**Mobile case-picking robot: a robot arm on a driverless vehicle**

**Who and why**
- Drinks warehouses move full cases between pallets and conveyors by hand. The work is heavy and hard to staff.

**What it must do**
- Pick and set down cases of 24 cans: 400 x 270 x 170 mm, 13 kg, standing side by side without gaps.
- Carry 20 kg at the tool face, hand included.
- Reach case tops from 300 to 1,500 mm above the floor, 1.2 m from the arm's upright axis, in front and on both sides.
- Set a case down at any angle.
- Drive at 0.8 m/s or faster. Keep its drive where floor levels differ by 20 mm from wheel to wheel.
- Run 4 hours on a charge at an average of 1,000 W. The site's chargers are 48 V.

**Limits**
- Vehicle at most 1,200 mm wide and 2,000 mm long, with all that stands out from it.
- Total at most 600 kg, for the mezzanine lift.
- It must stand firm with its load at full reach.

**Environment and safety**
- Indoors, with cardboard dust and spilt drinks. Arm joints to IP54.
- People share the aisles: detection on all sides, ISO 10218 and ISO 3691-4.
- A stop must not drop the case. A trapped person must be freed without drive power.

**Must fit**
- Tool face to ISO 9409-1-50-4-M6.

**Business**
- 40 robots a year.
- Build cost under €90,000. Tooling under €60,000 in all.
- The maker is a mid-sized automation builder with welding, sheet metal, turning and milling (work up to 500 mm tall) and its own assembly. Its suppliers cover moulding, forging, every kind of casting, extrusion, 3D printing, grinding, gear cutting, circuit boards and coating.

## Design

**What the case and the shelf heights ask**

The cases touch each other, so fingers can't get down their sides. The hand must hold the top by suction. Twelve bellows cups of 42 mm have 36 mm inside the lip, 12,200 mm² together. At 0.7 bar that is 855 N against a case of 128 N. If leaky card lets the vacuum fall to 0.3 bar, 366 N remain.

The cups' lips lie 243 mm below the tool face, and that face lies 121 mm from the wrist centre. For a case top at 1,500 mm the wrist is therefore at 1,864 mm, and for one at 300 mm it is at 664 mm.

**Why the arm stands on a pedestal**

An arm bolted straight to the 250 mm deck has its shoulder at 595 mm. The highest case is then 1,269 mm up and 1,200 mm out, or 1,747 mm away. A pedestal that puts the foot at 830 mm raises the shoulder to 1,175 mm. The farthest wrist point is now 1,384 mm away.

Links of 845 and 734 mm reach 1,566 mm with the elbow kept 15° short of straight. They would not reach from the deck.

The upper arm lies 212 mm to one side, and the elbow brings the forearm's axis back to the middle plane.

**Torque, joint by joint**

- **J2:** 20 kg at 1.69 m gives 331 N·m. About 50 kg of links, centred near 0.67 m, add 329. The total is 660 N·m. A 6 N·m motor through 160:1 at 75% gives 720, with a peak of 1,147. The brake holds 7 x 160 = 1,120 N·m.
- **J1** carries only inertia on a level floor. It takes J2's drive, which saves a further design.
- **J3:** 20 kg at 0.855 m plus about 10 kg of links need 225 N·m. It has 280.
- **J5:** with the case held out level, 13 kg at 0.449 m and the hand need about 70 N·m. It has 87. J4 sees about the same and gets the same drive.
- **J6** turns a case that sits 42 mm off its axis, about 5 N·m. It has 48.

**One drive cartridge in four sizes**

Building motor and gear straight into each casting would put every bearing seat in a large, awkward part. Instead each drive is a cartridge, built on the bench and slid into its housing from the output side. Carrier, front flange and gear case are turned 6061. The carrier's stator bore and the front flange's spigot are each cut in one chucking with the bearing seat. The rotor shaft is ground 42CrMo4.

Motors, strain-wave gears, brakes, encoders and bearings are bought. One crossed roller bearing carries each output. J1's takes J2's torque as a tilting moment of up to 1,147 N·m, and J2's takes J1's. The bearing supplier must confirm both.

The next link slides over the torque sensor's rim. Radial screws hold it under a steel band.

**Castings, tube and print for the arm**

Base, shoulder, two arm bulbs, elbow, forearm and wrist are A356. At 40 a year, dies for seven castings would break the €60,000 tooling limit. Milling the curved, hollow shapes from solid wastes most of the block. Sand casting round one core needs only patterns and core boxes. Caps and hose guards are printed PA12, with no tools.

Between the bulbs a plain 130 x 6 tube is cheaper than a longer casting. At J2's peak torque it sees about 25 MPa at its screw holes, or 75 with the notch, of some 95 in fatigue.

The forearm is over 600 mm long and can't stand on our mill. Its J4 collar is turned separately, pinned and screwed to a pad that is milled with the casting lying down.

**Hose outside, wires inside**

The vacuum hose is 25 mm across. The joints' cable tubes have bores of 17 and 9 mm, so only wires go through them. Enlarging every joint for the hose would add weight where J2 has least to spare.

The hose runs outside, through a clamp, two straps and a tie at the hand. That limits travel: J1 turns from 55° to 320°, which leaves out 95° on the cabinet's side, and J6 turns 215°. A rectangular case needs 180°.

48 V, CAN, stop and rescue lines run from board to board. A bulkhead socket in the column parts them from the vehicle.

**A vehicle that keeps its drive wheels down**

With six wheels on a rigid frame, a hollow can leave a drive wheel hanging. On each side a rocker carries the front castor and the drive wheel. It swings 2.67° each way, or 32 mm over the 690 mm between them.

The body then tips forward about the rocker pivots, 45 mm behind the arm's axis. Arm, load and pedestal pull with about 720 N·m. The 120 kg deck and the 52 kg battery, placed at the far end, hold with 900 N·m before the rest is counted. The mass limit is better spent on battery than on ballast.

Chassis, pedestal and cabinet frame are laser-cut plate and sawn tube and box section in S235, welded. The welded pedestal is 560 mm tall, too much for our mill. Its table is faced as a loose plate, levelled on three jack screws in filled epoxy and bolted down.

**Stopping without dropping the case**

Two 275° scanners stand out from opposite corners, so each sees along one end and one flank. Three stop buttons cut arm and wheel drives through contactors. The pump's supply is never switched.

A selector and a hold-to-run button release one joint's brake from a supply that can't drive the motors.

**Assembly and service**

Chassis and pedestal come first, then the arm from the base outward. Each cartridge is screwed in, its board fitted and the bus threaded while the output face is open. Hand, caps, mast and hose follow, and the cabinet closes last. Boards come out under the rear caps, and J1's through a hatch in the column.

**Check against the brief**

- **20 kg at the tool face:** met at the 1.2 m asked, J2 at 235 + 329 = 564 of 720 N·m. Not shown at full stretch: 660 rests on estimated link masses and leaves out the hose pack. Add both up before release; above 720 the controller must shorten the loaded reach.
- **Case tops 300 to 1,500 mm at 1.2 m, front and sides:** met. The farthest point needs 1,384 of 1,566 mm.
- **Any set-down angle:** met, 215°.
- **Speed:** met, 1.0 m/s (570°/s on 200 mm wheels).
- **Uneven floor:** met where both sides cross the same step: 20 mm takes 2.21° of 2.67°, the body's own tilt included. Not met where the sides differ: with one rear castor high and the other side's rocker tilted, it can take 2.76°. Cutting the rockers' upper ends back by 20 mm gives 2.80°.
- **4 h at 1,000 W from 48 V:** met when new, 4.8 kWh for 4.0; an aged battery must keep 83%. Ask the buyer if the site's chargers suit lithium iron phosphate.
- **Footprint:** met, about 1,080 x 1,800 mm over scanner guards and rear cables.
- **Mass:** not shown. The estimate is 479 kg, but the steel of deck and frame may bring it to about 550 of 600. Add up all pieces and weigh the first one; above 600 the deck must get lighter.
- **Standing firm:** met at rest on a level floor. Hard stops at full reach are to be tested. In such a stop J2's brake can pull with 1,120 N·m, and the pivots' offset adds 60. Against these 1,180 stand 900 from deck and battery, 160 from the other units and about 690 from rails, rear castors and cabinet, 1,750 in all. Sideways 479 kg hold 1,600 over half the 680 mm track. Braking wheels would add to the pull, so the controller lets them drive only with the arm folded in, its wrist at most 300 mm from J1's axis.
- **Tool face:** met: four M6 on 50 mm, pilot 63, recess 31.5.
- **IP54 joints, detection, both safety standards:** to be tested, after adding the gaskets that caps and light ring still lack and sizing the scanners' fields from stopping distances.
- **Case held through a stop, release of a trapped person:** provided for, to be tested. J2 and J3 sink when released, so work out first how to free someone beneath.
- **Cost and tooling:** not costed. Sand castings, printed covers, plain steel sections, four cartridge sizes and two board types serve them. Quotes must settle both.

Weak spots:
- Near the ends of travel the hose bends to about 90 mm radius, where 125 is usual. If it splits, the hand's flap holds a case only on tight card, and the case can fall on someone, so the hose is one whose maker allows 80 mm in constant motion. Its wrist span also twists more than is usual. It is a wearing part, and how long it bears the twist must be tried on the first arm, to set when it is changed.
- The castings have places that may hold shrinkage. X-ray the first ones.

design.py (build123d, millimetres) builds the pieces and their assembly, and ends with product, the parts list, where each made piece names the folder of its shop programs. Its other words: bodies: what moves as one, the first standing still; joins: how the copies of a body hold; joints: a tree, each at 0 in the pose drawn; stops: copies that meet at the end of a range; couples: gears, screws, belts and cables; rolls: how it runs on the floor; cables: drawn only; order: each copy with the way it comes from, and how far; show: about six seconds of the product at work; along: threaded on before the wire is fixed; yearly: how many are made in a year; spec: the ratings, loads, sizes and flows of such a product; drives: what moves each axis; tools: tool points with their payload; unit: two parts of one bought reducer or screw; harnesses: wires and cables with their ends, holds and runs, cut to length. Part 1 of 5:

FILE: design.py
"""Mobile case-picking robot: a six-axis collaborative arm with a vacuum hand, on a driverless vehicle."""
import functools
import math
from dataclasses import dataclass

from build123d import *


# ---------------------------------------------------------------- axes
FOOT_Z = 830                    # arm's mounting face above the floor
SHOULDER_H, UPPER_L, FORE_L, FLANGE_L = 345, 845, 734, 121
POSE = (268, 49.5, 76.5, 0, 54, -280)
SEAM_1, SEAM_2, SEAM_3, SEAM_4, SEAM_5, SEAM_6 = 216, 129, 89, 160, 68, 86      # each housing's face, along its axis
GAP = 1                         # between a housing and the link that it turns

# ---------------------------------------------------------------- skin: rows of (place along the axis, radius)
BASE_ROWS = ((14, 140), (20, 131), (34, 119), (55, 111), (85, 108))
BASE_R = 108
SHOULDER_ROWS = ((-128, 108), (-110, 108), (-50, 108), (10, 107), (80, 101), (160, 88))
SHOULDER_STUB = ((-30, 84), (10, 99), (60, 106), (110, 108), (128, 108))
SHOULDER_TOP, SHOULDER_TILT = 110, 15
TUBE_Y, TUBE_D, TUBE_WALL, TUBE_FROM, TUBE_TO, SPIGOT_L = 212, 130, 6, 200, 685, 36
TUBE_SEAT = 120                 # the bored ends of the upper arm's tube
LOWER_ROWS = ((129, 108), (190, 111), (250, 110), (320, 99), (402, 72))
LOWER_NECK = ((0, 238, 101, 101), (90, 234, 94, 97), (150, 221, 80, 83), (200, 212, 68, 68))    # (z, y, half width, half depth)
UPPER_ROWS = ((89, 80), (150, 82), (215, 80), (275, 71), (324, 58))
UPPER_NECK = ((685, 212, 68, 68), (730, 210, 72, 70), (790, 205, 81, 72), (840, 200, 88, 70))
ELBOW_ROWS = ((-118, 44), (-60, 57), (10, 67), (90, 65), (160, 60))
ELBOW_STUB = ((-25, 42), (5, 61), (40, 75), (72, 80))
FORE_SPINE = ((0, 194, 0, 59, 59), (8, 224, 14, 57, 57), (28, 270, 26, 53, 53), (76, 350, 32, 46, 46), (134, 448, 26, 39, 40),
              (165, 530, 12, 37, 38), (173, 595, 0, 41, 42), (171, 660, 0, 60, 52), (168, 725, 0, 82, 56))     # (y, z, lean, half width, half depth)
FORE_ROWS = ((68, 60), (120, 64), (175, 66), (235, 61), (278, 52))
WRIST_ROWS = ((-110, 36), (-70, 44), (-20, 50), (30, 52), (86, 50))
WRIST_STUB = ((-20, 32), (5, 47), (30, 56), (55, 60))
LOWER_END, UPPER_END, ELBOW_END, FORE_END, WRIST_END = 46, 20, 18, 30, 18       # edge radius of each cap
LOWER_SPLIT, UPPER_SPLIT, ELBOW_SPLIT, FORE_SPLIT, WRIST_SPLIT = 318, 296, -88, 246, -68
LOWER_SEAM_Z, UPPER_SEAM_Y, UPPER_SEAM_ARC, GROOVE = 125, 190, 210, 1.5         # cast-in V seams round the lower bulb's neck and over the upper bulb
THICK_WALL, THIN_WALL, CAP_WALL = 7, 5, 3                   # castings and caps
LIP_T, SEAT_L = 10, 10                                      # rear lip and cartridge seat of a housing
FOOT_R, FOOT_T, FOOT_PCD, FOOT_BORE, DOWEL_PCD = 140, 18, 248, 210, 240
BAND_T, BAND_SINK = 0.8, 1
CROWN_R, CROWN_H, CROWN_BORE, CROWN_PCD, LIGHT_T = 94, 14, 156, 172, 6
PLAY, SLIDE = 0.04, 0.12                                    # clearance on a diameter: in a turned bore, in a casting's milled bore
PRESS, SEAT_GRIP = 0.035, 0.012                             # interference of a hub on its ground seat, and of a bearing's outer ring
FLOAT, WAVE_GAP, LIP_GRIP = 0.02, 0.8, 0.5                  # the rear rotor bearing's play and its spring's room; a seal lip's squeeze
RETAINER_T, RETAINER_ROOM, CUP_PILOT_L = 1.5, 5, 3          # the front bearing's plate, its room before the stator; the flexspline's pilot
KEY_D, PIN_L, PIN_IN, KEYWAY_L = 4, 8, 5, 7                 # the pins that clock each link and each cartridge
SEAL_PRESS, JOINT_SEAL_W = 0.3, 3                           # a rubber-cased seal's interference in its seat; the wiper seals' width
EAR_PCD, EAR_W, EAR_T, EAR_STOCK, EAR_SEAT = 144, 20, 8, 2.5, 180       # cast-in ears of base and lower bulb, faced to carry the heat sink
# The forearm is too long to stand on the mill, so its collar is turned apart and screwed to a pad on its end
PAD_Z, PAD_D, PAD_BORE, PAD_T, PAD_H, PAD_PCD, PAD_DRAFT, COLLAR_WEB = 27, 90, 60, 12, 7, 75, 1.5, 6

# ---------------------------------------------------------------- threads: pitch, clearance hole, head, key, counterbore
METRIC = {3: (0.5, 3.4, 5.5, 2.5, 6.5), 4: (0.7, 4.5, 7, 3, 8), 5: (0.8, 5.5, 8.5, 4, 9.5), 6: (1, 6.6, 10, 5, 11),
          8: (1.25, 9, 13, 6, 14), 10: (1.5, 11, 16, 8, 18), 12: (1.75, 13.5, 18, 10, 20), 20: (1.5, 22, 30, 17, 33)}
# Cap screws are class 12.9, sunk screws 10.9; all that go into a tapped hole get medium threadlocker.
SCREW_LENGTHS = (5, 6, 8, 10, 12, 14, 16, 18, 20, 22, 25, 30, 35, 40, 45, 50, 55, 60)


# ---------------------------------------------------------------- drive cartridges
@dataclass(frozen=True)
class Core:
    """What two cartridge sizes share: the shaft's diameters, its bearings, brake, encoders and board."""
    name: str
    tube: float
    tube_wall: float
    tube_pitch: float           # of the thread for the output encoder's nut
    bore: float
    end: float
    journal: float
    rotor_seat: float
    bearing: str
    bearing_d: float
    seal_w: float
    brake_d: float
    brake_l: float
    brake_pcd: float
    brake_m: int
    disc_d: float
    board_d: float
    board_hole: float
    sink: float                 # of the crossed roller bearing below the housing's face
    cap_m: int
    lip: float
    tube_seal: tuple            # the lip seal between wave generator and cable tube: outside, width
    heat_pad: tuple             # over the bridge's transistors: from x, to x, width
    bridge: tuple               # their column: x, width, height
    snap_ring: tuple            # series SW, before the front bearing: groove diameter, thickness, radial width

    reader_pilot = property(lambda c: c.disc_d + 6)
    tube_seat = property(lambda c: c.tube - 2)
    tube_journal = property(lambda c: c.tube - 0.5)


LARGE = Core("large", 22, 2.5, 1, 24, 30, 35, 40, "6807", 47, 5, 90, 20, 78, 4, 48, 98, 22, 5, 4, 13, (35, 5), (15.5, 29.5, 40), (21, 6.5, 1), (34, 1.5, 2.3))
SMALL = Core("small", 14, 2.5, 0.5, 15, 18, 20, 24, "6804", 32, 4, 54, 15, 45, 3, 30, 66, 13, 4, 3, 10, (22, 4), (10, 18, 26), (12.5, 3.6, 2.4), (19.2, 1.2, 1.75))
BEARING_W, BACK_WALL, READER_L, STANDOFF_L, BOARD_T = 7, 9, 13, 10, 1.6
PILOT_L, PILOT_PLAY, JOURNAL_PLAY = 1.5, 0.02, 0.1          # the pilots of brake and encoder reader; the cable tube in the reader's bush
SINK_D, SINK_T, SPREADER_T, HEAT_GAP = 164, 4, 5, 5         # HEAT_GAP: from either plate to the board, which a soft pad fills
LEAD_ANGLE = 0                  # where the motor, brake and encoder leads leave the cartridge
SNAP_PLAY, SNAP_GAP = 0.1, 3    # a snap ring's play in its groove, and the gap between its ends
LEAD_DROP, NUT_T = 3.5, 3       # of the motor's leads behind the stator; the output encoder's nut


@dataclass(frozen=True)
class Size:
    """One cartridge. z = 0 is its housing's face, and the output points to +z."""
    name: int                   # the strain wave gear's size
    grade: str                  # of its brake and wire bushes
    core: Core
    ratio: int
    r: float                    # the housing's outside
    band: float
    mouth: float                # the housing's counterbore
    pilot: float                # the gear case's body
    n: int                      # screws in the flange and in each ring of the output bearing
    radial: tuple               # the collar's screws: thread, and their angles from the middle of each window
    ring: tuple                 # crossed roller bearing: bore, outside, width
    ring_holes: tuple           # inner circle, outer circle, thread
    flange: tuple               # circle, thread, thickness
    gear: tuple                 # outside, length, spline width, pitch diameter
    gear_holes: tuple           # circle, thread
    boss: tuple                 # flexspline boss: outside, thickness, circle, thread, screws, bore
    motor: tuple                # outside, bore, length
    can: float                  # the motor carrier's outside
    plate: float                # thickness of the carrier's and the front flange's rims
    window: tuple               # torque sensor: inner radius, outer radius, spoke width, spokes
    brake_nm: float             # times the ratio, it stays under the gear's peak torque
    bundle: float               # bore of the bushes that grip the wires

    rim = property(lambda s: s.mouth - 8)
    seal_seat = property(lambda s: s.mouth + 4)
    rim_play = property(lambda s: PLAY if s.core is SMALL else SLIDE)   # the collars of J4 to J6 are bored close, so that their small screws clamp them on the rim
    hub_screw = property(lambda s: max(n for n in SCREW_LENGTHS if n <= s.z_top - s.z_boss + s.boss[1]))
    z_top = property(lambda s: GAP + s.band)
    z_ring = property(lambda s: -s.core.sink)
    z_case = property(lambda s: s.z_ring - s.ring[2])
    z_ledge = property(lambda s: s.z_case - s.flange[2])
    z_boss = property(lambda s: s.z_case + 3)
    z_gear = property(lambda s: s.z_boss - s.gear[1])
    z_spline = property(lambda s: s.z_gear + s.gear[2])
    z_can = property(lambda s: s.z_gear - s.plate)
    z_front = property(lambda s: s.z_gear - s.core.seal_w - 2 - BEARING_W)
    z_snap = property(lambda s: s.z_front + BEARING_W)
    z_stator = property(lambda s: s.z_front - RETAINER_ROOM - s.motor[2])
    z_wall = property(lambda s: s.z_stator - 2)
    z_back = property(lambda s: s.z_wall - BACK_WALL)
    z_brake = property(lambda s: s.z_back - s.core.brake_l)
    z_reader = property(lambda s: s.z_brake - READER_L)
    z_nut = property(lambda s: s.z_reader + 0.5)
    z_board = property(lambda s: s.z_reader - STANDOFF_L)
    z_sink = property(lambda s: s.z_board + HEAT_GAP)
    z_ears = property(lambda s: s.z_sink + SINK_T)


S45 = Size(45, "large", LARGE, 160, 108, 18, 194, 166, 10, (6, (-9, 9)), (80, 165, 22), (97, 148, 5), (181, 6, 10), (155, 56, 19, 114),
           (140, 8), (72, 12, 54, 10, 8, 36), (115, 76, 42), 124, 7, (58, 78, 14, 10), 7, 7.5)
S32 = Size(32, "medium", LARGE, 120, 80, 16, 146, 120, 8, (6, (-9, 9)), (55, 120, 15), (65, 105, 5), (134, 5, 8), (110, 44, 14, 81),
           (100, 5), (53, 11, 40, 8, 8, 26), (85, 54, 44), 90, 6, (40, 57, 11, 8), 3.5, 5)
S25 = Size(25, "small", SMALL, 100, 60, 12, 105, 88, 12, (4, (-16.5, -5.5, 5.5, 16.5)), (40, 85, 12), (49, 75, 4), (96, 4, 6), (85, 37, 10, 63),
           (75, 4), (38, 9, 28, 6, 8, 18), (60, 36, 38), 66, 5, (30, 39, 9, 6), 1.3, 5)
S20 = Size(20, "light", SMALL, 100, 50, 10, 88, 73, 10, (3, (-14, 0, 14)), (32, 70, 10), (40, 62, 3), (80, 3, 5), (70, 31, 8, 51),
           (62, 3), (31, 8, 23, 5, 8, 16), (50, 31, 38), 55, 4, (24.5, 32.5, 7, 6), 0.8, 2.6)
GEAR_SCREWS = 16                # in each circular spline
WINDOW_R = 3

# ---------------------------------------------------------------- hand (z up from the flange's face)
HAND_X0, HAND_X1, HAND_Y, HAND_BOTTOM = -58, 142, 84, -190
HAND_MID = (HAND_X0 + HAND_X1) / 2
CAGE_T, HAND_PLATE_T, HAND_PILOT = 3, 10, 3
MANIFOLD_Z, MANIFOLD_T, GASKET_T, MANIFOLD_LID_T = -166, 20, 1.5, 8
CUP_PITCH, CUP_D, CUP_L = (46, 50), 42, 77
BARB_AT, VALVE_AT = (-24, 0), (104, 20)
HOSE_D, HOSE_BORE, PACK_D = 25, 19, 33.2                    # PACK_D: the eyes round hose and blow-off tube
BRACKET_X, BRACKET_TOP, BRACKET_BOTTOM, BRACKET_PIN = -156, -12, -232, (20, -70)
POD_AT, POD_SIZE = (98, -70), (76, 40, 16)
CARTON = (400, 270, 170)
ISO_PCD, ISO_PILOT, ISO_RECESS = 50, 63, 31.5               # tool flange ISO 9409-1-50-4-M6

# ---------------------------------------------------------------- hoop, straps and mast
HOOP_W, HOOP_T = 38, 10
HOOP_PATH = ((196, 87.5), (280, 89), (362, 86), (417, 66), (442, 14), (436, -40), (409, -83), (377, -105), (332, -120), (274, -124))    # y, and z from J3
HOOP_JOINT = 0.78               # share of that path that the white half takes
HOOP_TENON = (0.03, 26, 4)      # its share, width and thickness
HOOP_SCREWS, HOOP_TOP, HOOP_FOOT = (208, 240), 92, (290, -139)
STRAP_Z = (236, 520)
MAST_TURN, MAST_Y, MAST_X, MAST_W, MAST_WALL, MAST_FROM, MAST_TO = -20, -127, 65, 30, 3, -70, 440
MAST_ARMS, MAST_ARM_END = (-55, 10), -200
HEAD_BOX = (140, 120, 115)

# ---------------------------------------------------------------- vehicle and cabinet
CAB_X0, CAB_X1, CAB_Y, CAB_TOP, SHEET_T, PANEL_GAP = 185, 1205, 400, 858, 1.5, 4
DECK_X0, DECK_Y, DECK_Z, DECK_T = -420, 470, 250, 10
RAIL_W, RAIL_H, RAIL_WALL, TAPPED_WALL = 120, 80, 4, 8
BEAM_X, CASTOR_X, AXLE_X, TRACK_Y = (-200, 200), (-300, 1085), 390, 340
WHEEL_D, WHEEL_W, WHEEL_Y, CASTOR_D, CASTOR_TRAIL = 200, 50, TRACK_Y + 68, 125, 38
ROCKER_H, ROCKER_END, PIVOT_D, PIVOT_L, PIVOT_BUSH, LUG_T, LUG_R, LUG_GAP = 60, 85, 20, 160, 23, 15, 24, 4
BUSH_FLANGE, ROCKER_PLAY = 1.5, 0.3                         # shims picked at fitting take up tube, weld and coat, and leave this play a side
POST_W, POST_WALL, STAY_WALL, TOP_RAIL_W, PANEL_LIP = 30, 4, 3, 60, 32
COLUMN_D, COLUMN_WALL, TABLE_T, SOLE_R, SOLE_T, SOLE_PCD, GUSSET_T = 130, 8, 18, 160, 15, 280, 8
# The welded pedestal is too tall for mill and lathe, so the table is faced apart, then levelled, bedded and screwed on the column's head
COLUMN_HEAD_T, BED_T, TABLE_PCD, JACK_PCD = 10, 2, 232, 170
SHELF_X, SHELF_Y, SHELF_Z, SHELF_T = -205, 60, 490, 6
GAUGES, FLOW_METER = ((824, 574), (878, 574)), (741, 585)
GAUGE_D, METER_SIZE = 40, (26, 76)
SOCKET_H, SOCKET_PITCH = 14, (56, 38)

# ---------------------------------------------------------------- frames of the links, in the pose
BASE = Pos(0, 0, FOOT_Z)
SHOULDER = BASE * Pos(0, 0, SHOULDER_H) * Rot(0, 0, POSE[0])
UPPER = SHOULDER * Rot(0, POSE[1], 0)
ELBOW = UPPER * Pos(0, 0, UPPER_L) * Rot(0, POSE[2], 0)
FORE = ELBOW * Rot(0, 0, POSE[3])
WRIST = FORE * Pos(0, 0, FORE_L) * Rot(0, POSE[4], 0)
TOOL = WRIST * Pos(0, 0, FLANGE_L) * Rot(0, 0, POSE[5])
HAND = TOOL * Rot(180, 0, 0)                                # z up, origin on the flange
ALONG_Z, ALONG_Y = Location(), Rot(-90, 0, 0)               # a barrel's own z along the link's z or y
UPPER_AXIS, FORE_AXIS = Pos(0, 0, UPPER_L) * ALONG_Y, Pos(0, 0, FORE_L) * ALONG_Y
CROWN = Pos(0, 0, SHOULDER_TOP) * Rot(SHOULDER_TILT, 0, 0) * Pos(0, -5, 0)      # the shoulder's sloping top face
LOW = (Align.CENTER, Align.CENTER, Align.MIN)
CUT = Mode.SUBTRACT


# ---------------------------------------------------------------- skin
@functools.cache
def barrel(rows, wall=0, end=0, side=1):
    """A round body about z through rows, less a wall; end rounds the edge at its high (side 1) or low end."""
    with BuildPart() as body:
        with BuildSketch(Plane.YZ.rotated((0, 0, 0 if side > 0 else 180))):
            with BuildLine():
                flank = Spline([(r - wall, z) for z, r in rows])
                Polyline(flank @ 1, (0, rows[-1][0]), (0, rows[0][0]), flank @ 0)
            make_face()
        revolve(axis=Axis.Z)
        if end:
            if wall:
                split(bisect_by=Plane.XY.offset(rows[-(side > 0)][0] - side * wall), keep=Keep.BOTTOM if side > 0 else Keep.TOP)
            fillet(body.faces().sort_by(Axis.Z)[-(side > 0)].edges(), end - wall)
    return body.part


def oval(wide, deep):
    """An ellipse whose outline starts on +x whichever half axis is the longer, so that lofts don't twist."""
    return Face(Wire.make_circle(1).transform_geometry(Matrix([[wide, 0, 0, 0], [0, deep, 0, 0], [0, 0, 1, 0]])))


@functools.cache
def neck(rows, wall=0):
    """The cone from a bulb to the upper arm's tube."""
    with BuildPart() as body:
        for z, y, wide, deep in rows:
            with BuildSketch(Plane((0, y, z), x_dir=(0, 1, 0))):
                add(oval(wide - wall, deep - wall))
        loft()
    return body.part


@functools.cache
def swan_neck(wall=0):
    """The forearm's S, from the J4 collar into the J5 bulb."""
    with BuildPart() as body:
        for y, z, lean, wide, deep in FORE_SPINE:
            with BuildSketch(Plane(Pos(0, y, z) * Rot(-lean, 0, 0) * Rot(0, 0, 90))):
                add(oval(wide - wall, deep - wall))
        loft()
    return body.part


def blended(first, second, radius):
    """Two bodies as one, with a fillet where they meet."""
    with BuildPart() as body:
        add(first)
        add(second)
        flanks = body.faces().filter_by(GeomType.PLANE, reverse=True).sort_by(SortBy.AREA)[-2:]
        fillet([e for e in flanks[0].edges() if any(e.is_same(o) for o in flanks[1].edges())], radius)
    return body.part


def part_of(body, plane, keep):
    with BuildPart() as kept:
        add(body)
        split(bisect_by=Plane(plane), keep=keep)
    return kept.part


@functools.cache
def shoulder_skin(stock=0):
    whole = blended(barrel(SHOULDER_ROWS, side=-1), ALONG_Y * barrel(SHOULDER_STUB), 6)
    whole = part_of(part_of(whole, Pos(0, 0, SHOULDER_ROWS[1][0]), Keep.TOP), ALONG_Y * Pos(0, 0, SHOULDER_STUB[-2][0]), Keep.BOTTOM)
    return part_of(whole, CROWN * Pos(0, 0, stock), Keep.BOTTOM)


def neck_seam():
    with BuildPart() as groove:
        for z, proud in ((LOWER_SEAM_Z - 2 * GROOVE, GROOVE), (LOWER_SEAM_Z, -GROOVE), (LOWER_SEAM_Z + 2 * GROOVE, GROOVE)):
            girth = section(neck(LOWER_NECK), Plane.XY.offset(z), mode=Mode.PRIVATE).bounding_box()
            with BuildSketch(Plane((0, girth.center().Y, z), x_dir=(0, 1, 0))):
                add(oval(girth.size.Y / 2 + proud, girth.size.X / 2 + proud))
        loft(ruled=True)
    with BuildPart() as seam:
        add(Pos(0, TUBE_Y, LOWER_SEAM_Z) * ring(0, 300, -1.9 * GROOVE, 1.9 * GROOVE))
        add(groove.part, mode=CUT)
    return seam.part


def bulb_seam():
    r = J3_HOUSING.radius(UPPER_SEAM_Y - SEAM_3)
    with BuildPart() as seam:
        with BuildSketch(Plane.XZ.rotated((0, 0, -90 - UPPER_SEAM_ARC / 2))):
            add(outline([(r - GROOVE, UPPER_SEAM_Y), (r + GROOVE, UPPER_SEAM_Y - 2 * GROOVE), (r + GROOVE, UPPER_SEAM_Y + 2 * GROOVE)]))
        revolve(axis=Axis.Z, revolution_arc=UPPER_SEAM_ARC)
    return seam.part


@functools.cache
def lower_skin(stock=0):
    with BuildPart() as whole:
        add(blended(ALONG_Y * barrel(LOWER_ROWS), neck(LOWER_NECK), 6))
        add(neck_seam(), mode=CUT)
    return part_of(whole.part, ALONG_Y * Pos(0, 0, LOWER_SPLIT + stock), Keep.BOTTOM)


@functools.cache
def upper_skin(stock=0):
    with BuildPart() as whole:
        add(blended(UPPER_AXIS * barrel(UPPER_ROWS, side=-1), neck(UPPER_NECK), 6))
        add(UPPER_AXIS * bulb_seam(), mode=CUT)
    return part_of(whole.part, UPPER_AXIS * Pos(0, 0, UPPER_SPLIT + stock), Keep.BOTTOM)


@functools.cache
def elbow_skin(stock=0):
    whole = blended(barrel(ELBOW_ROWS, side=-1), ALONG_Y * barrel(ELBOW_STUB), 5)
    return part_of(whole, Pos(0, 0, ELBOW_SPLIT - stock), Keep.TOP)


@functools.cache
def fore_skin(stock=0):
    root, r = FORE_SPINE[0][1], FORE_SPINE[0][3]
    with BuildPart() as whole:
        add(blended(FORE_AXIS * barrel(FORE_ROWS, side=-1), swan_neck(), 10))
        add(turned([(PAD_D / 2, root - 1), (r + 3, root - 1), (r + 3, root + PAD_DRAFT), (PAD_D / 2, root)]), mode=CUT)
        add(ring(0, PAD_D, root - PAD_H, root))
    return part_of(whole.part, FORE_AXIS * Pos(0, 0, FORE_SPLIT + stock), Keep.BOTTOM)


@functools.cache
def wrist_skin(stock=0):
    whole = blended(barrel(WRIST_ROWS, side=-1), ALONG_Y * barrel(WRIST_STUB), 3)
    return part_of(whole, Pos(0, 0, WRIST_SPLIT - stock), Keep.TOP)


# ---------------------------------------------------------------- features
@dataclass(frozen=True)
class Bore:
    """A hole from the face at `at`, into its -z. thread: tapped depth; sink: a counterbore's diameter and depth."""
    at: Location
    d: float
    depth: float
    thread: float = 0
    through: bool = True
    sink: tuple = ()
    reamed: bool = False
    cone: float = 0             # a countersink's diameter
    fine: float = 0             # the pitch, if it isn't the coarse one

    pitch = property(lambda h: h.fine or METRIC[h.d][0])


def clear(places, m, depth, sink=0):
    return [Bore(at, METRIC[m][1], depth, sink=(METRIC[m][4], sink) if sink else ()) for at in places]


SUNK_BY = 0.3                   # of a countersunk head below the face


def sunk(places, m, depth):
    return [Bore(at, METRIC[m][1], depth, cone=round(2.24 * m + 2 * SUNK_BY, 2)) for at in places]


def tapped(places, m, depth, through=False):
    return [Bore(at, m, depth if through else depth + 2 * METRIC[m][0], depth, through) for at in places]


def circle_of(pcd, n, z=0, start=0, down=False):
    return [Rot(0, 0, start + 360 * k / n) * Pos(pcd / 2, 0, z) * Rot(180 * down, 0, 0) for k in range(n)]


def radial(r, n, z, start=0):
    return [Rot(0, 0, start + 360 * k / n) * Pos(r, 0, z) * Rot(0, 90, 0) for k in range(n)]


def grid(xs, ys, z=0, down=False):
    return [Pos(x, y, z) * Rot(180 * down, 0, 0) for x in xs for y in ys]


def facing(x, y, z, way):
    return Location(Plane((x, y, z), z_dir=way))


def moved(at, places):
    return [at * p for p in places]


def both(v):
    return (-v, v)


def chamfered(profile):
    """The corners (r, z) of a turned outline; a third number is that corner's chamfer."""
    out = []
    for k, (r, z, *c) in enumerate(profile):
        for other in (profile[k - 1], profile[(k + 1) % len(profile)]) if c else ():
            share = c[0] / math.dist((r, z), other[:2])
            out.append((r + (other[0] - r) * share, z + (other[1] - z) * share))
        out += [] if c else [(r, z)]
    return out


def turned(profile):
    with BuildPart() as body:
        with BuildSketch(Plane.YZ):
            with BuildLine():
                Polyline(chamfered(profile), close=True)
            make_face()
        revolve(axis=Axis.Z)
    return body.part


def ring(bore, outside, z0, z1):
    return turned([(bore / 2, z0), (outside / 2, z0), (outside / 2, z1), (bore / 2, z1)])


@functools.cache
def drill_shape(d, depth, thread, through, sink, cone):
    r = (d - METRIC[d][0]) / 2 if thread and not through else d / 2
    mouth = [(sink[0] / 2, 0), (sink[0] / 2, -sink[1]), (d / 2, -sink[1])] if sink else [(cone / 2 + 0.2, 0.2), (d / 2, (d - cone) / 2)] if cone else [(d / 2, 0)]
    step = [(d / 2, -thread), (r, -thread)] if r < d / 2 else []
    return turned([(0, mouth[0][1]), *mouth, *step, (r, -depth), (0, -depth - 0.6 * r * (not through))])


def drill(holes):
    add([h.at * drill_shape(h.d, h.depth, h.thread, h.through, h.sink, h.cone) for h in holes], mode=CUT)


def block(x0, x1, y0, y1, z0, z1, mode=Mode.ADD):
    with Locations(((x0 + x1) / 2, (y0 + y1) / 2, (z0 + z1) / 2)):
        Box(x1 - x0, y1 - y0, z1 - z0, mode=mode)


def outline(points, radius=0):
    with BuildSketch() as flat:
        with BuildLine():
            Polyline(points, close=True)
        make_face()
        if radius:
            fillet(flat.vertices(), radius)
    return flat.sketch


def screw_length(grip, m, share=1.5):
    return min(n for n in SCREW_LENGTHS if n >= grip + share * m)


def thread_depth(grip, m):
    return screw_length(grip, m) - grip + 2 * METRIC[m][0]


# ---------------------------------------------------------------- standard parts
def make_screw(kind, m, length):
    _, _, head, key, _ = METRIC[m]
    crown = {"ISO4762": [(m / 2, 0), (head / 2, 0), (head / 2, m, 0.1 * m), (0, m)],
             "ISO7380": [(m / 2, 0), (0.95 * m, 0), (0.95 * m, 0.1 * m), (0.75 * m, 0.38 * m), (0.4 * m, 0.55 * m), (0, 0.55 * m)],
             "ISO10642": [(m / 2, -0.62 * m), (1.12 * m, 0), (0, 0)]}[kind]
    with BuildPart() as screw:
        add(turned([(0, -length), (m / 2, -length, 0.1 * m), *crown]))
        with BuildSketch(Plane.XY.offset(crown[-1][1])):
            RegularPolygon((key if kind == "ISO4762" else {3: 2, 4: 2.5, 5: 3, 6: 4, 8: 5}[m]) / 2, 6, major_radius=False)
        extrude(amount=-0.4 * m, mode=CUT)
    return screw.part


def make_dowel(d, length):
    return turned([(0, 0), (d / 2, 0, d / 10), (d / 2, length, d / 10), (0, length)])


def make_diamond_pin(d, length, shank):
    """The second of two locating pins: its head bears only along y, so the holes' pitch along x may scatter"""
    head, land, waist = (d - PLAY) / 2, d / 4, 0.6 * d
    flank = [(land / 2, -head), (waist / 2, 0), (land / 2, head)]
    with BuildPart() as pin:
        add(turned([(0, 0), (d / 2, 0, d / 10), (d / 2, shank), (head, shank), (head, length, d / 10), (0, length)]))
        with BuildSketch(Plane.XY.offset(shank)):
            Circle(d)
            Polygon(*flank, *((-x, -y) for x, y in flank), align=None, mode=CUT)
        extrude(amount=length, mode=CUT)
    return pin.part


def pin_hole(at, d, depth, through=False):
    """Reamed tight, for a dowel."""
    return Bore(at, d - 0.02, depth, through=through, reamed=True)


def make_set_screw(m, length):
    with BuildPart() as screw:
        add(turned([(0, -length), (m / 2, -length, 0.6), (m / 2, 0), (0, 0)]))
        with BuildSketch():
            RegularPolygon(m / 4, 6, major_radius=False)
        extrude(amount=-m / 2, mode=CUT)
    return screw.part


CLINCH_HOLE = 6.4


def make_clinch_nut():
    return turned([(2.5, -0.9), (CLINCH_HOLE / 2, -0.9), (CLINCH_HOLE / 2, 0), (4.35, 0), (4.35, 2), (2.5, 2)])


def make_lock_nut():
    with BuildPart() as nut:
        with BuildSketch():
            RegularPolygon(3.5, 6, major_radius=False)
            Circle(2, mode=CUT)
        extrude(amount=3.2)
        add(turned([(2, 3.2), (3.3, 3.2), (2.8, 5), (2, 5)]))
    return nut.part


def make_standoff():
    with BuildPart() as post:
        with BuildSketch():
            RegularPolygon(2.5, 6, major_radius=False)
        extrude(amount=STANDOFF_L)
        add(ring(0, 3, -6, 0))
        add(ring(0, 3, STANDOFF_L - 7, STANDOFF_L), mode=CUT)
    return post.part


# ---------------------------------------------------------------- drive cartridge: made pieces
def flange_places(s, z):
    return circle_of(s.flange[0], s.n, z, 90)


def gear_places(s, z):
    return circle_of(s.gear_holes[0], GEAR_SCREWS, z, 180 / GEAR_SCREWS, down=True)


def ring_places(s, which, z):
    return circle_of(s.ring_holes[which], s.n, z, 180 / s.n * (which == 0))


def boss_places(s, z):
    return circle_of(s.boss[2], s.boss[4], z)


def radial_places(s, r):
    return [radial(r, 1, GAP + s.band / 2, window + angle)[0] for window in window_angles(s) for angle in s.radial[1]]


def key_place(s):
    """The pin in the torque sensor's rim that finds the collar's keyway."""
    return radial(s.rim / 2, 1, GAP + KEY_D, 90)[0]


def keyway():
    """About the point where it meets the collar's bore."""
    with BuildSketch() as slot:
        RectangleRounded(KEY_D + 0.1, 2 * (PIN_L - PIN_IN) + KEY_D, 1.8)
    return slot.sketch


def cut_keyway(s, at):
    extrude(at * Pos(0, s.rim / 2, GAP) * keyway(), KEYWAY_L, mode=CUT)


def ledge_pin_place(s, z):
    return circle_of(s.flange[0], 1, z, 90 + 180 / s.n)[0]


def retainer_places(c, z):
    return circle_of(c.bearing_d + 9, 3, z, down=True)


def brake_places(c, z):
    return circle_of(c.brake_pcd, 3, z, 30, down=True)


def post_places(c, z):
    return circle_of(c.brake_pcd, 3, z, 60, down=True)


def spreader_places(c, z):
    return circle_of(c.brake_pcd, 3, z, 90, down=True)


def ear_places(z):
    return circle_of(EAR_PCD, 4, z, 45, down=True)


def radial_seat(s):
    """The radius at which the radial screws' heads end."""
    return s.r - BAND_SINK - SUNK_BY


def gear_case_profile(s):
    lip, bore = s.ring[1] / 2, (s.ring[0] + s.ring[1]) / 4 + 1.5
    body, flange = (s.pilot - SLIDE) / 2, s.mouth / 2 - 0.5
    return [(lip, s.z_case + 2.5, 0.3), (lip + 1.5, s.z_case + 2.5), (lip + 1.5, s.z_case), (flange, s.z_case, 0.3),
            (flange, s.z_ledge, 0.5), (body, s.z_ledge), (body, s.z_spline - 2.5, 0.4), (s.gear[0] / 2, s.z_spline - 2.5, 0.3),
            (s.gear[0] / 2, s.z_spline), (bore, s.z_spline), (bore, s.z_case), (lip, s.z_case)]


def gear_case_holes(s):
    m, g = s.ring_holes[2], s.gear_holes[1]
    return [*clear(flange_places(s, s.z_case), s.flange[1], s.flange[2]), Bore(ledge_pin_place(s, s.z_case), s.core.cap_m + 0.1, s.flange[2], reamed=True),
            *tapped(ring_places(s, 1, s.z_case), m, thread_depth(s.ring[2] - m - 0.4, m)),
            *tapped(gear_places(s, s.z_spline), g, thread_depth(2 * s.plate + s.gear[2], g))]


def make_gear_case(s):
    with BuildPart() as case:
        add(turned(gear_case_profile(s)))
        drill(gear_case_holes(s))
    return case.part


def front_flange_profile(s):
    c, rim, spigot = s.core, s.gear[0] / 2 + 1.3, (s.motor[0] - PLAY) / 2
    seat, z_seal = c.bearing_d / 2, s.z_gear - c.seal_w
    return [(s.gear[0] / 2, s.z_gear + 2, 0.3), (rim, s.z_gear + 2), (rim, s.z_can, 0.3), (spigot, s.z_can), (spigot, s.z_front, 0.5),
            (seat - SEAT_GRIP / 2, s.z_front, 0.5), (seat - SEAT_GRIP / 2, z_seal - 2), (seat - 2, z_seal - 2), (seat - 2, z_seal), (seat, z_seal),
            (seat, s.z_gear, 0.5), (s.gear[0] / 2, s.z_gear)]


def front_flange_holes(s):
    return [*clear(gear_places(s, s.z_can), s.gear_holes[1], s.plate), *tapped(retainer_places(s.core, s.z_front), 3, thread_depth(RETAINER_T, 3))]


def make_front_flange(s):
    with BuildPart() as flange:
        add(turned(front_flange_profile(s)))
        drill(front_flange_holes(s))
    return flange.part


def retainer_flat(c):
    """Shuts the front bearing's outer ring in against the flange's shoulder."""
    with BuildSketch() as flat:
        Circle(c.bearing_d / 2 + 8)
        Circle(c.bearing_d / 2 - 2, mode=CUT)
        pierce([at.position for at in retainer_places(c, 0)], METRIC[3][1])
    return flat.sketch


def make_retainer(c):
    return plate(retainer_flat(c), RETAINER_T)


def motor_carrier_profile(s):
    seat, bore, floor = (s.core.bearing_d + FLOAT) / 2, s.motor[0] / 2, s.z_wall - BEARING_W - WAVE_GAP
    return [(bore, s.z_can, 0.5), (s.gear[0] / 2, s.z_can, 0.3), (s.gear[0] / 2, s.z_can - s.plate, 0.3), (s.can / 2, s.z_can - s.plate),
            (s.can / 2, s.z_back, 0.5), (seat - 2, s.z_back, 0.3), (seat - 2, floor), (seat, floor),
            (seat, s.z_wall, 0.5), (bore - 2, s.z_wall), (bore - 2, s.z_stator), (bore, s.z_stator)]


def lead_hole(c):
    return 12 if c is LARGE else 8


def motor_carrier_holes(s):
    """The lead hole opens into the floor behind the stator: the leads are threaded first, and drawn on as the stator slides in."""
    return [*clear(gear_places(s, s.z_can - s.plate), s.gear_holes[1], s.plate),
            *tapped(brake_places(s.core, s.z_back), s.core.brake_m, BACK_WALL + 2, True),
            Bore(radial(s.can / 2, 1, s.z_stator - LEAD_DROP, LEAD_ANGLE)[0], lead_hole(s.core), (s.can - s.motor[0]) / 2 + 5, through=False)]


def make_motor_carrier(s):
    with BuildPart() as carrier:
        add(turned(motor_carrier_profile(s)))
        drill(motor_carrier_holes(s))
    return carrier.part


def shaft_seats(s):
    """The ground diameters, each from and to along z: wave generator, front bearing, rotor, rear bearing, brake disc."""
    end, journal = s.core.end + PRESS, s.core.journal + 0.01
    return ((end, s.z_gear + 1, s.z_spline), (journal, s.z_front, s.z_gear + 1), (s.core.rotor_seat + PRESS, s.z_stator + 5, s.z_front),
            (journal, s.z_back, s.z_wall), (end, s.z_brake - 5, s.z_back))


def rotor_shaft_profile(s, stock=0):
    """stock: what the lathe leaves on a side for grinding."""
    bore, stop, shoulder = s.core.bore / 2, s.core.rotor_seat / 2 + 2, s.core.journal / 2 + 1.5
    end, journal, seat = (d / 2 + stock for d, _, _ in shaft_seats(s)[:3])
    return [(bore, s.z_spline), (end, s.z_spline, 0.4 + stock), (end, s.z_gear + 1), (journal, s.z_gear + 1, 0.3 + stock), (journal, s.z_front),
            (seat, s.z_front, 0.5 + stock), (seat, s.z_stator + 5), (stop, s.z_stator + 5), (stop, s.z_stator + 1),
            (shoulder, s.z_stator + 1), (shoulder, s.z_wall), (journal, s.z_wall), (journal, s.z_back, 0.3 + stock), (end, s.z_back),
            (end, s.z_brake - 5, 0.4 + stock), (bore, s.z_brake - 5, 0.3)]


def shaft_flats(s):
    """From and to along z: the flats that drive the wave generator and the brake disc."""
    return ((s.z_gear + 2, s.z_spline), (s.z_brake - 5, s.z_back - 1))


def shaft_groove(s):
    """The snap ring's groove: diameter, and from and to along z."""
    d, thick, _ = s.core.snap_ring
    return d, s.z_snap - SNAP_PLAY, s.z_snap + thick


FLAT_DEPTH = 0.5


def make_rotor_shaft(s):
    root, *flanks = shaft_groove(s)
    with BuildPart() as shaft:
        add(turned(rotor_shaft_profile(s)))
        add(ring(root, s.core.rotor_seat, *flanks), mode=CUT)
        for z0, z1 in shaft_flats(s):
            block(s.core.end / 2 - FLAT_DEPTH, s.core.end, -10, 10, z0, z1, CUT)
    return shaft.part


def torque_sensor_profile(s):
    bore, rim, pad, spigot, pilot = s.core.tube_seat / 2, (s.rim - s.rim_play) / 2, s.window[0] - 1, (s.ring[0] - 0.02) / 2, (s.boss[5] - 0.02) / 2
    return [(bore, s.z_top, 0.3), (rim, s.z_top, 0.8), (rim, s.z_ring + 1, 0.5), (pad, s.z_ring + 1), (pad, s.z_ring), (spigot, s.z_ring),
            (spigot, s.z_boss, 0.5), (pilot, s.z_boss), (pilot, s.z_boss - CUP_PILOT_L, 0.4), (bore, s.z_boss - CUP_PILOT_L, 0.5)]


def torque_sensor_holes(s):
    return [*clear(ring_places(s, 0, s.z_top), s.ring_holes[2], s.z_top - s.z_ring),
            *clear(boss_places(s, s.z_top), s.boss[3], s.z_top - s.z_boss),
            *tapped(radial_places(s, s.rim / 2), s.radial[0], s.rim / 2 - s.window[1] + 0.5, True), pin_hole(key_place(s), KEY_D, PIN_IN)]


def sensor_window(s):
    """The window between two spokes, about +x."""
    r0, r1, spoke, spokes = s.window
    with BuildSketch() as window:
        Circle(r1)
        Circle(r0, mode=CUT)
        apex, flank = spoke / 2 / math.sin(math.pi / spokes), r1 * math.tan(math.pi / spokes)
        Polygon((apex, 0), (apex + r1, -flank), (apex + r1, flank), align=None, mode=Mode.INTERSECT)
        fillet([v for v in window.vertices() if abs(v.Y) > 1], WINDOW_R)
    return window.sketch


def window_angles(s):
    return [90 + (180 + 360 * k) / s.window[3] for k in range(s.window[3])]


def make_torque_sensor(s):
    with BuildPart() as sensor:
        add(turned(torque_sensor_profile(s)))
        with BuildSketch(Plane.XY.offset(s.z_ring)):
            add([Rot(0, 0, a) * sensor_window(s) for a in window_angles(s)])
        extrude(amount=s.z_top - s.z_ring, mode=CUT)
        drill(torque_sensor_holes(s))
    return sensor.part


def cable_tube_profile(s):
    """Pressed into the torque sensor up to a shoulder. At the rear: a cone that leads the seal's lip on, the guide bush's journal, the encoder ring's seat, the nut's thread."""
    c, root, tail = s.core, s.z_boss - CUP_PILOT_L, s.z_nut - NUT_T - 1
    bore, hub, journal, seat = c.tube / 2 - c.tube_wall, (c.tube_seat + PRESS) / 2, (c.tube_journal - JOURNAL_PLAY) / 2, (c.tube_seat - 0.02) / 2
    return [(bore, s.z_top), (hub, s.z_top, 0.4), (hub, root), (c.tube / 2, root), (c.tube / 2, s.z_nut + 9), (journal, s.z_nut + 8),
            (journal, s.z_nut + 4, 0.2), (seat, s.z_nut + 4), (seat, tail, 0.5), (bore, tail)]


def make_cable_tube(s):
    return turned(cable_tube_profile(s))


BAND_ARC = 359


def make_joint_band(s):
    with BuildPart() as band:
        with BuildSketch(Plane.XZ):
            with Locations((s.r - BAND_SINK + BAND_T / 2, GAP + s.band / 2)):
                Rectangle(BAND_T, s.band - 0.6)
        revolve(axis=Axis.Z, revolution_arc=BAND_ARC)
    return band.part


def board_posts(c):
    return [(p.position.X, p.position.Y) for p in post_places(c, 0)]


BOARD_FLAT, BOARD_LIP = 6, 1.5  # cut from the board's edge, where the leads pass; what the grommet covers round its hole
MOTOR_PEGS = (37.8, 10.9)       # the Mega-Fit socket's two pegs, on the large board


def make_driver_board(c):
    with BuildPart() as board:
        with BuildSketch():
            Circle(c.board_d / 2)
            Circle(c.board_hole / 2, mode=CUT)
            with Locations((c.board_d / 2, 0)):
                Rectangle(2 * BOARD_FLAT, c.board_d, mode=CUT)
            with Locations(board_posts(c)):
                Circle(1.6, mode=CUT)
            if c is LARGE:
                with Locations([(MOTOR_PEGS[0], y) for y in both(MOTOR_PEGS[1])]):
                    Circle(1.5, mode=CUT)
        extrude(amount=BOARD_T)
    return board.part


# A bridge's heat passes a soft pad (1 K/W on the large board) into an aluminium plate. At J1 and J2, which lose 9 W at their rated torque,
# the plate is screwed to the casting, clear of the brake, and the board runs about 16 K above the casting. The others lose 4 W at most, into their cartridge.
def heat_plate_flat(c, d):
    """Clear of the encoder nut and the standoffs."""
    with BuildSketch() as flat:
        Circle(d / 2)
        Circle(c.heat_pad[0], mode=CUT)
        with PolarLocations(c.brake_pcd / 2 + 3, 3, 60):
            SlotOverall(13, 7, mode=CUT)
    return flat.sketch


def heat_sink_flat():
    """One notch passes the cartridge's leads, the other the bus on its way up the arm."""
    with BuildSketch() as flat:
        add(heat_plate_flat(LARGE, SINK_D))
        with Locations((SINK_D / 2, 0)):
            RectangleRounded(SINK_D / 2, 56, 6, mode=CUT)
        with Locations((-10, SINK_D / 2)):
            RectangleRounded(40, 58, 10, mode=CUT)
        pierce([at.position for at in ear_places(0)], METRIC[6][1])
    return flat.sketch


def make_heat_sink():
    return plate(heat_sink_flat(), SINK_T)


def spreader_flat(c):
    with BuildSketch() as flat:
        add(heat_plate_flat(c, c.brake_d + 3))
        with Locations((c.brake_d / 2 - 1, 0)):
            Rectangle(10, c.brake_d, align=(Align.MIN, Align.CENTER), mode=CUT)
    return flat.sketch


def spreader_holes(c):
    return sunk(spreader_places(c, 0), 3, SPREADER_T)


def make_spreader(c):
    return plate(spreader_flat(c), SPREADER_T, spreader_holes(c))


# ---------------------------------------------------------------- drive cartridge: bought pieces
def race(bore, outside, z0, z1, edge=0.5):
    return turned([(bore / 2, z0, edge), (outside / 2, z0, edge), (outside / 2, z1, edge), (bore / 2, z1, edge)])


def make_lip_seal(bore, outside, width):
    """Drawn free: the lip is smaller than what it runs on, and the case larger than its seat."""
    r = (outside + SEAL_PRESS) / 2
    return turned([(bore / 2 - LIP_GRIP, width / 2), (bore / 2 + 1, 0), (r, 0, 0.5), (r, width, 0.5), (bore / 2 + 1, width)])


def make_heat_pad(c):
    """6 thick and flat when free; drawn nearly as the board and its transistors squeeze it."""
    (x0, x1, wide), (x, dent, deep), face = c.heat_pad, c.bridge, -HEAT_GAP - 0.2
    with BuildPart() as pad:
        block(x0, x1, -wide / 2, wide / 2, face, 0)
        block(x - dent / 2, x + dent / 2, -wide / 2, wide / 2, face, face + deep, mode=CUT)
    return pad.part


def make_wave_washer(c):
    """2 high when free; drawn as the ring that it fills when fitted."""
    return ring(c.bearing_d - 4, c.bearing_d - 0.2, 0, WAVE_GAP)


def make_snap_ring(c):
    """Holds the shaft in the front bearing when the gear is driven backward and pushes its wave generator out."""
    bore, thick, wide = c.snap_ring
    with BuildPart() as clip:
        add(ring(bore, bore + 2 * wide, 0, thick))
        block(0, bore, -SNAP_GAP / 2, SNAP_GAP / 2, 0, thick, CUT)
    return clip.part


def make_roller_outer(s):
    with BuildPart() as outer:
        add(race((s.ring[0] + s.ring[1]) / 2, s.ring[1] - 0.02, s.z_case, s.z_ring))
        drill(clear(ring_places(s, 1, s.z_ring), s.ring_holes[2], s.ring[2], s.ring_holes[2] + 0.4))
    return outer.part


def make_roller_inner(s):
    with BuildPart() as inner:
        add(race(s.ring[0], (s.ring[0] + s.ring[1]) / 2 - 0.06, s.z_case, s.z_ring))
        drill(tapped(ring_places(s, 0, s.z_ring), s.ring_holes[2], s.ring[2], True))
    return inner.part


def make_circular_spline(s):
    with BuildPart() as spline:
        add(race(s.gear[3] + 0.2, s.gear[0] - PLAY, s.z_gear, s.z_spline))
        drill(clear(gear_places(s, s.z_gear), s.gear_holes[1], s.gear[2]))
    return spline.part


def make_flexspline(s):
    r, boss, bore, rear = s.gear[3] / 2, s.boss[0] / 2, s.boss[5] / 2, s.z_boss - s.boss[1]
    with BuildPart() as cup:
        add(turned([(bore, s.z_boss, 0.5), (boss, s.z_boss), (boss, s.z_case - 1), (r, s.z_case - 1), (r, s.z_gear + 1), (r - 0.8, s.z_gear + 1),
                    (r - 0.8, s.z_case - 1.8), (boss, s.z_case - 1.8), (boss, rear), (bore, rear)]))
        drill(tapped(boss_places(s, s.z_boss), s.boss[3], s.boss[1], True))
    return cup.part


def make_wave_generator(s):
    """Its hub is counterbored for the cable tube's seal, which stops on the cam's face."""
    seal, wide = s.core.tube_seal
    with BuildPart() as cam:
        add(race(s.core.end, s.gear[3] - 1.8, s.z_gear + 1, s.z_spline, 0.3))
        add(race(seal, seal + 6, s.z_spline - 1, s.z_spline + wide + 1))
        block(s.core.end / 2 - FLAT_DEPTH + 0.03, s.core.end / 2 + 1, -5, 5, s.z_gear + 2.5, s.z_spline - 0.5)
    return cam.part


def make_stator(s):
    """Its leads leave a tie-off on the rear end winding, inside the outside diameter."""
    bore, out, z0, z1, tie = s.motor[1] / 2, (s.motor[0] - 0.06) / 2, s.z_stator, s.z_stator + s.motor[2], lead_hole(s.core) / 4
    with BuildPart() as stator:
        add(turned([(bore, z0 + 6), (bore + 1, z0 + 6), (bore + 1, z0), (out, z0, 0.5), (out, z1 - 6), (out - 2, z1 - 6),
                    (out - 2, z1, 1.5), (bore + 1, z1, 1.5), (bore + 1, z1 - 6), (bore, z1 - 6)]))
        block(s.motor[0] / 2 - 5, s.motor[0] / 2 - 2.5, -tie, tie, z0 - LEAD_DROP - tie, z0)
    return stator.part


def make_rotor(s):
    return race(s.core.rotor_seat, s.motor[1] - 1, s.z_stator + 5, s.z_stator + s.motor[2] - 5)


def make_ball_ring(c, inner):
    """The balls are drawn as a ridge on the outer ring, in the inner ring's track."""
    r, z, face = c.journal / 2 + (1.9 if inner else 1.93), BEARING_W / 2, (c.journal if inner else c.bearing_d) / 2
    return turned([(face, 0, 0.3), (r, 0, 0.3), (r, z - 1), (r - 0.8, z - 1), (r - 0.8, z + 1), (r, z + 1), (r, BEARING_W, 0.3), (face, BEARING_W, 0.3)])

def make_brake_body(c):
    """z = 0 on the carrier; its pilot enters the carrier's bore, and a recess in its back centres the encoder reader."""
    hub, disc, pilot = c.end / 2 + 3.5, c.brake_pcd / 2 - 4, (c.bearing_d + FLOAT - PILOT_PLAY) / 2 - 2
    recess, floor = c.reader_pilot / 2, PILOT_L + 0.5 - c.brake_l
    with BuildPart() as brake:
        add(turned([(hub, PILOT_L), (pilot, PILOT_L, 0.3), (pilot, 0), (c.brake_d / 2, 0), (c.brake_d / 2, -c.brake_l), (recess, -c.brake_l, 0.3), (recess, floor),
                    (c.end / 2 + 1, floor), (c.end / 2 + 1, -7.2), (disc, -7.2), (disc, -2.8), (hub, -2.8)]))
        drill(clear(brake_places(c, -c.brake_l), c.brake_m, c.brake_l))
    return brake.part


def make_brake_disc(c):
    with BuildPart() as disc:
        add(turned([(c.end / 2, 0, 0.3), (c.end / 2 + 3, 0), (c.end / 2 + 3, -3), (c.brake_pcd / 2 - 5, -3), (c.brake_pcd / 2 - 5, -7), (c.end / 2, -7)]))
        block(c.end / 2 - FLAT_DEPTH + 0.03, c.end / 2 + 1, -5, 5, -7, -1.5)
    return disc.part


def reader_threads(c):
    return tapped([*post_places(c, -READER_L), *spreader_places(c, -READER_L)], 3, 8, True)


def make_encoder_reader(c):
    """z = 0 on the brake, in whose back its pilot sits; one magnetic ring turns on each side of its web, whose chamfered bore guides the cable tube."""
    room, bore, pilot = c.disc_d / 2 + 1, c.tube_journal / 2, (c.reader_pilot - PILOT_PLAY) / 2
    with BuildPart() as reader:
        add(turned([(room, PILOT_L), (pilot, PILOT_L, 0.3), (pilot, 0), (c.brake_d / 2, 0), (c.brake_d / 2, -READER_L), (room, -READER_L), (room, -8),
                    (bore, -8), (bore, -5.5, 0.7), (room, -5.5)]))
        drill([*clear(brake_places(c, -READER_L), c.brake_m, READER_L, c.brake_m + 1), *reader_threads(c)])
    return reader.part


def make_gauge_ring(s):
    """Strain gauges on a flexible ring over the spokes, with their amplifier."""
    with BuildPart() as gauges:
        add(ring(2 * s.window[0] + 2, 2 * s.window[1] - 1, s.z_top, s.z_top + 0.8))
        block(s.window[0] + 1.5, s.window[0] + 6.5, -6, 6, s.z_top + 0.8, s.z_top + 6)
    return gauges.part


def make_encoder_nut(c):
    with BuildPart() as nut:
        with BuildSketch():
            RegularPolygon(c.tube_seat / 2 + 2, 6, major_radius=False)
            Circle(c.tube_seat / 2, mode=CUT)
        extrude(amount=-NUT_T)
    return nut.part


def make_wire_bush(s):
    bore, stem, brim = s.bundle / 2, s.core.tube / 2 - s.core.tube_wall + 0.02, s.core.tube / 2
    return turned([(bore, -4, 0.8), (stem, -4, 0.5), (stem, 0), (brim, 0), (brim, 1.5), (bore, 1.5, 0.8)])


# ---------------------------------------------------------------- links
@dataclass(frozen=True)
class Housing:
    """A barrel that holds a cartridge. way: 1 if its inside lies further along the barrel's axis than its face."""
    size: Size
    axis: Location
    rows: tuple
    seam: float
    split: float
    way: int
    wall: float
    end: float = 0
    cap_pilot: float = LIP_T - 1        # how deep the rear lip is bored

    depth = property(lambda h: abs(h.split - h.seam))
    frame = property(lambda h: h.axis * Pos(0, 0, h.seam) * Rot(180 * (h.way > 0), 0, 0))       # the cartridge's
    rear = property(lambda h: h.frame * Pos(0, 0, -h.depth) * Rot(180, 0, 0))                   # the face for the cap
    lip_r = property(lambda h: round(2 * (h.radius(h.depth) - h.size.core.lip)) / 2)

    def radius(self, depth):
        t = self.seam + self.way * depth
        (t0, r0), (t1, r1) = next(pair for pair in zip(self.rows, self.rows[1:]) if t <= pair[1][0])
        return r0 + (r1 - r0) * (t - t0) / (t1 - t0)

    def cap_places(self, out=0):
        return moved(self.frame, circle_of(2 * self.lip_r + self.size.core.lip - 1, 4, -self.depth - out, 45, down=True))


J1_FRAME, FOOT_FACE = Pos(0, 0, SEAM_1), Rot(180, 0, 0)
J2_HOUSING = Housing(S45, ALONG_Y, LOWER_ROWS, SEAM_2, LOWER_SPLIT, 1, THICK_WALL, LOWER_END, LOWER_SPLIT - SEAM_2 + S45.z_ears)
J3_HOUSING = Housing(S32, UPPER_AXIS, UPPER_ROWS, SEAM_3, UPPER_SPLIT, 1, THIN_WALL + 1, UPPER_END)
J4_HOUSING = Housing(S25, ALONG_Z, ELBOW_ROWS, SEAM_4, ELBOW_SPLIT, -1, THIN_WALL + 1, ELBOW_END)
J5_HOUSING = Housing(S25, FORE_AXIS, FORE_ROWS, SEAM_5, FORE_SPLIT, 1, THIN_WALL, FORE_END)
J6_HOUSING = Housing(S20, ALONG_Z, WRIST_ROWS, SEAM_6, WRIST_SPLIT, -1, THIN_WALL, WRIST_END)
# each cartridge's frame, as the link on its output sees it
J1_COLLAR, J2_COLLAR = Pos(0, 0, SEAM_1 - SHOULDER_H), J2_HOUSING.frame
J3_COLLAR, J4_COLLAR = Pos(0, 0, -UPPER_L) * J3_HOUSING.frame, J4_HOUSING.frame
J5_COLLAR, J6_COLLAR = Pos(0, 0, -FORE_L) * J5_HOUSING.frame, Pos(0, 0, SEAM_6 - FLANGE_L)
LOWER_SPIGOT, UPPER_SPIGOT = Pos(0, TUBE_Y, TUBE_FROM), Pos(0, TUBE_Y, TUBE_TO) * Rot(180, 0, 0)
SPIGOT_D, SPIGOT_BORE = TUBE_SEAT - SLIDE, 100
MAST = Rot(0, 0, MAST_TURN) * Pos(0, MAST_Y, 0)


def mouth_profile(s, stock):
    """The seal's stepped seat, then counterbore, ledge and pilot bore for a cartridge; stock is what the casting keeps for machining."""
    seat = [(s.mouth / 2 - stock, stock + 1)] if stock else [(s.seal_seat / 2, 1), (s.seal_seat / 2, -JOINT_SEAL_W), (s.mouth / 2, -JOINT_SEAL_W)]
    return [(0, stock + 1), *seat, (s.mouth / 2 - stock, s.z_ledge + stock),
            (s.pilot / 2 - stock, s.z_ledge + stock), (s.pilot / 2 - stock, s.z_ledge - SEAT_L + 2), (s.pilot / 2, s.z_ledge - SEAT_L)]


def drive_room(h, stock=0):
    s = h.size
    first, last = SEAT_L - s.z_ledge + 12, h.depth - LIP_T - 6
    flank = [(h.radius(d) - h.wall, -d) for d in (first + (last - first) * k / 4 for k in range(5))]
    with BuildPart() as room:
        with BuildSketch(Plane.YZ):
            with BuildLine():
                Spline(flank)
                Polyline(flank[-1], (h.lip_r, LIP_T - h.depth), (h.lip_r, h.cap_pilot - h.depth), (h.lip_r - stock, h.cap_pilot - h.depth - 2),
                         (h.lip_r - stock, -h.depth - stock - 1), (0, -h.depth - stock - 1), *mouth_profile(s, stock), flank[0])
            make_face()
        revolve(axis=Axis.Z)
    return h.frame * room.part


def between_ribs(h, room):
    """A side branch's room, kept off the cartridge's seat and the cap's lip."""
    with BuildPart() as kept:
        add(room)
        add(h.frame * turned([(0, 5), (h.size.r + 4, 5), (h.size.r + 4, h.size.z_ledge - SEAT_L - 8), (0, h.size.z_ledge - SEAT_L - 8)]), mode=CUT)
        add(h.frame * ring(0, 400, -h.depth - 60, LIP_T + 2 - h.depth), mode=CUT)
    return kept.part


def collar(s):
    """The band seat that slides over a torque sensor."""
    return ring(0, 2 * (s.r - BAND_SINK), GAP, s.z_top)


def with_collar(room, s, at, stock):
    """A room that ends in a collar's bore, behind the shoulder that the sensor stops on."""
    stop = s.rim / 2 - 4
    with BuildPart() as backing:            # it ends at the collar's outside, clear of the wall of a crossing barrel
        add(turned([(stop, -2), (s.r + 1, -2), (s.r + 1, s.z_top + 20), (stop, s.z_top + 5)]))
        add(ring(0, 2 * s.r, -2, s.z_top + 20), mode=Mode.INTERSECT)
    with BuildPart() as opened:
        add(room)
        add(at * backing.part, mode=CUT)
        add(at * turned([(0, -stock), (s.rim / 2 - stock, -stock), (s.rim / 2 - stock, s.z_top - stock), (stop, s.z_top - stock),
                         (stop, s.z_top + 2), (0, s.z_top + 2)]))
    return opened.part


def with_spigot(room, at, stock):
    r = SPIGOT_BORE / 2
    with BuildPart() as opened:
        add(room)
        add(at * turned([(r, 1), (r + 30, 1), (r + 30, -36), (r, -6)]), mode=CUT)
        add(at * ring(0, SPIGOT_BORE, -3, SPIGOT_L + stock + 1))
    return opened.part


def collar_holes(s, at):
    return sunk(moved(at, radial_places(s, s.r - BAND_SINK)), s.radial[0], s.r - s.rim / 2)


def ledge_holes(s, at):
    return [*tapped(moved(at, flange_places(s, s.z_ledge)), s.flange[1], thread_depth(s.flange[2], s.flange[1])),
            pin_hole(at * ledge_pin_place(s, s.z_ledge), s.core.cap_m, PIN_IN)]


def ear_holes(frame):
    return tapped(moved(frame, ear_places(S45.z_ears)), 6, EAR_T, True)


def with_ears(room, frame, stock):
    """A room less the four ears behind the cartridge in `frame`."""
    with BuildPart() as ears:
        with BuildSketch(Plane.XY.offset(S45.z_ears + EAR_T)):
            with PolarLocations(EAR_PCD / 2 + EAR_W, 4, 45):
                SlotOverall(3 * EAR_W, EAR_W)
        extrude(amount=-EAR_T - EAR_STOCK)
        if not stock:
            add(ring(0, EAR_SEAT, S45.z_ears - EAR_STOCK, S45.z_ears), mode=CUT)
    with BuildPart() as kept:
        add(room)
        add(frame * ears.part, mode=CUT)
    return kept.part


def cap_holes(h):
    return tapped(h.cap_places(), h.size.core.cap_m, thread_depth(CAP_WALL, h.size.core.cap_m))


def housing_holes(h):
    return [*ledge_holes(h.size, h.frame), *cap_holes(h)]


def spigot_places(at, r):
    return moved(at, radial(r, 8, SPIGOT_L / 2, 22.5))


def spigot_pin_place(at, r):
    return at * radial(r, 1, SPIGOT_L / 2)[0]


def spigot_holes(at):
    depth = (SPIGOT_D - SPIGOT_BORE) / 2 + 1
    return [*tapped(spigot_places(at, SPIGOT_D / 2), 6, depth, True), pin_hole(spigot_pin_place(at, SPIGOT_D / 2), 6, depth, True)]


def foot_places(z):
    return circle_of(FOOT_PCD, 4, z, 45)


def base_skin():
    with BuildPart() as skin:
        with BuildSketch(Plane.YZ):
            with BuildLine():
                flare = Spline([(r, z) for z, r in BASE_ROWS], tangents=((-1, 0.5), (0, 1)))
                Polyline(flare @ 1, (BASE_R, SEAM_1), (0, SEAM_1), (0, 0), (FOOT_R, 0), flare @ 0)
            make_face()
        revolve(axis=Axis.Z)
    return skin.part


def base_room(stock=0):
    inside = BASE_R - THICK_WALL
    return with_ears(turned([*((r, z + SEAM_1) for r, z in mouth_profile(S45, stock)), (inside, SEAM_1 + S45.z_ledge - SEAT_L - 18),
                             (inside, 40), (FOOT_BORE / 2, 20), (FOOT_BORE / 2, -stock - 1), (0, -stock - 1)]), J1_FRAME, stock)


def base_holes():
    pocket = 50
    return [*ledge_holes(S45, J1_FRAME),
            *(Bore(at, METRIC[12][1], FOOT_T + pocket, sink=(28, pocket)) for at in foot_places(FOOT_T + pocket)),
            *(Bore(at, 8, 12, through=False, reamed=True) for at in circle_of(DOWEL_PCD, 2, 0, 90, down=True))]


def make_base():
    with BuildPart() as base:
        add(base_skin())
        add(base_room(), mode=CUT)
        drill([*base_holes(), *ear_holes(J1_FRAME)])
    return base.part


def crown_places(z):
    return moved(CROWN, circle_of(CROWN_PCD, 4, z, 45))


def mast_places(y):
    return [Rot(0, 0, MAST_TURN) * facing(0, y, z, (0, -1, 0)) for z in MAST_ARMS]


def shoulder_room(stock=0):
    with BuildPart() as room:
        add(barrel(SHOULDER_ROWS, THICK_WALL, side=-1))
        add(ALONG_Y * barrel(SHOULDER_STUB, THICK_WALL))
        split(bisect_by=Plane(CROWN * Pos(0, 0, -LIP_T - 2)), keep=Keep.BOTTOM)
        add(CROWN * ring(0, CROWN_BORE - 2 * stock, -LIP_T - 4, stock + 1))
    return with_collar(with_collar(room.part, S45, J1_COLLAR, stock), S45, J2_COLLAR, stock)
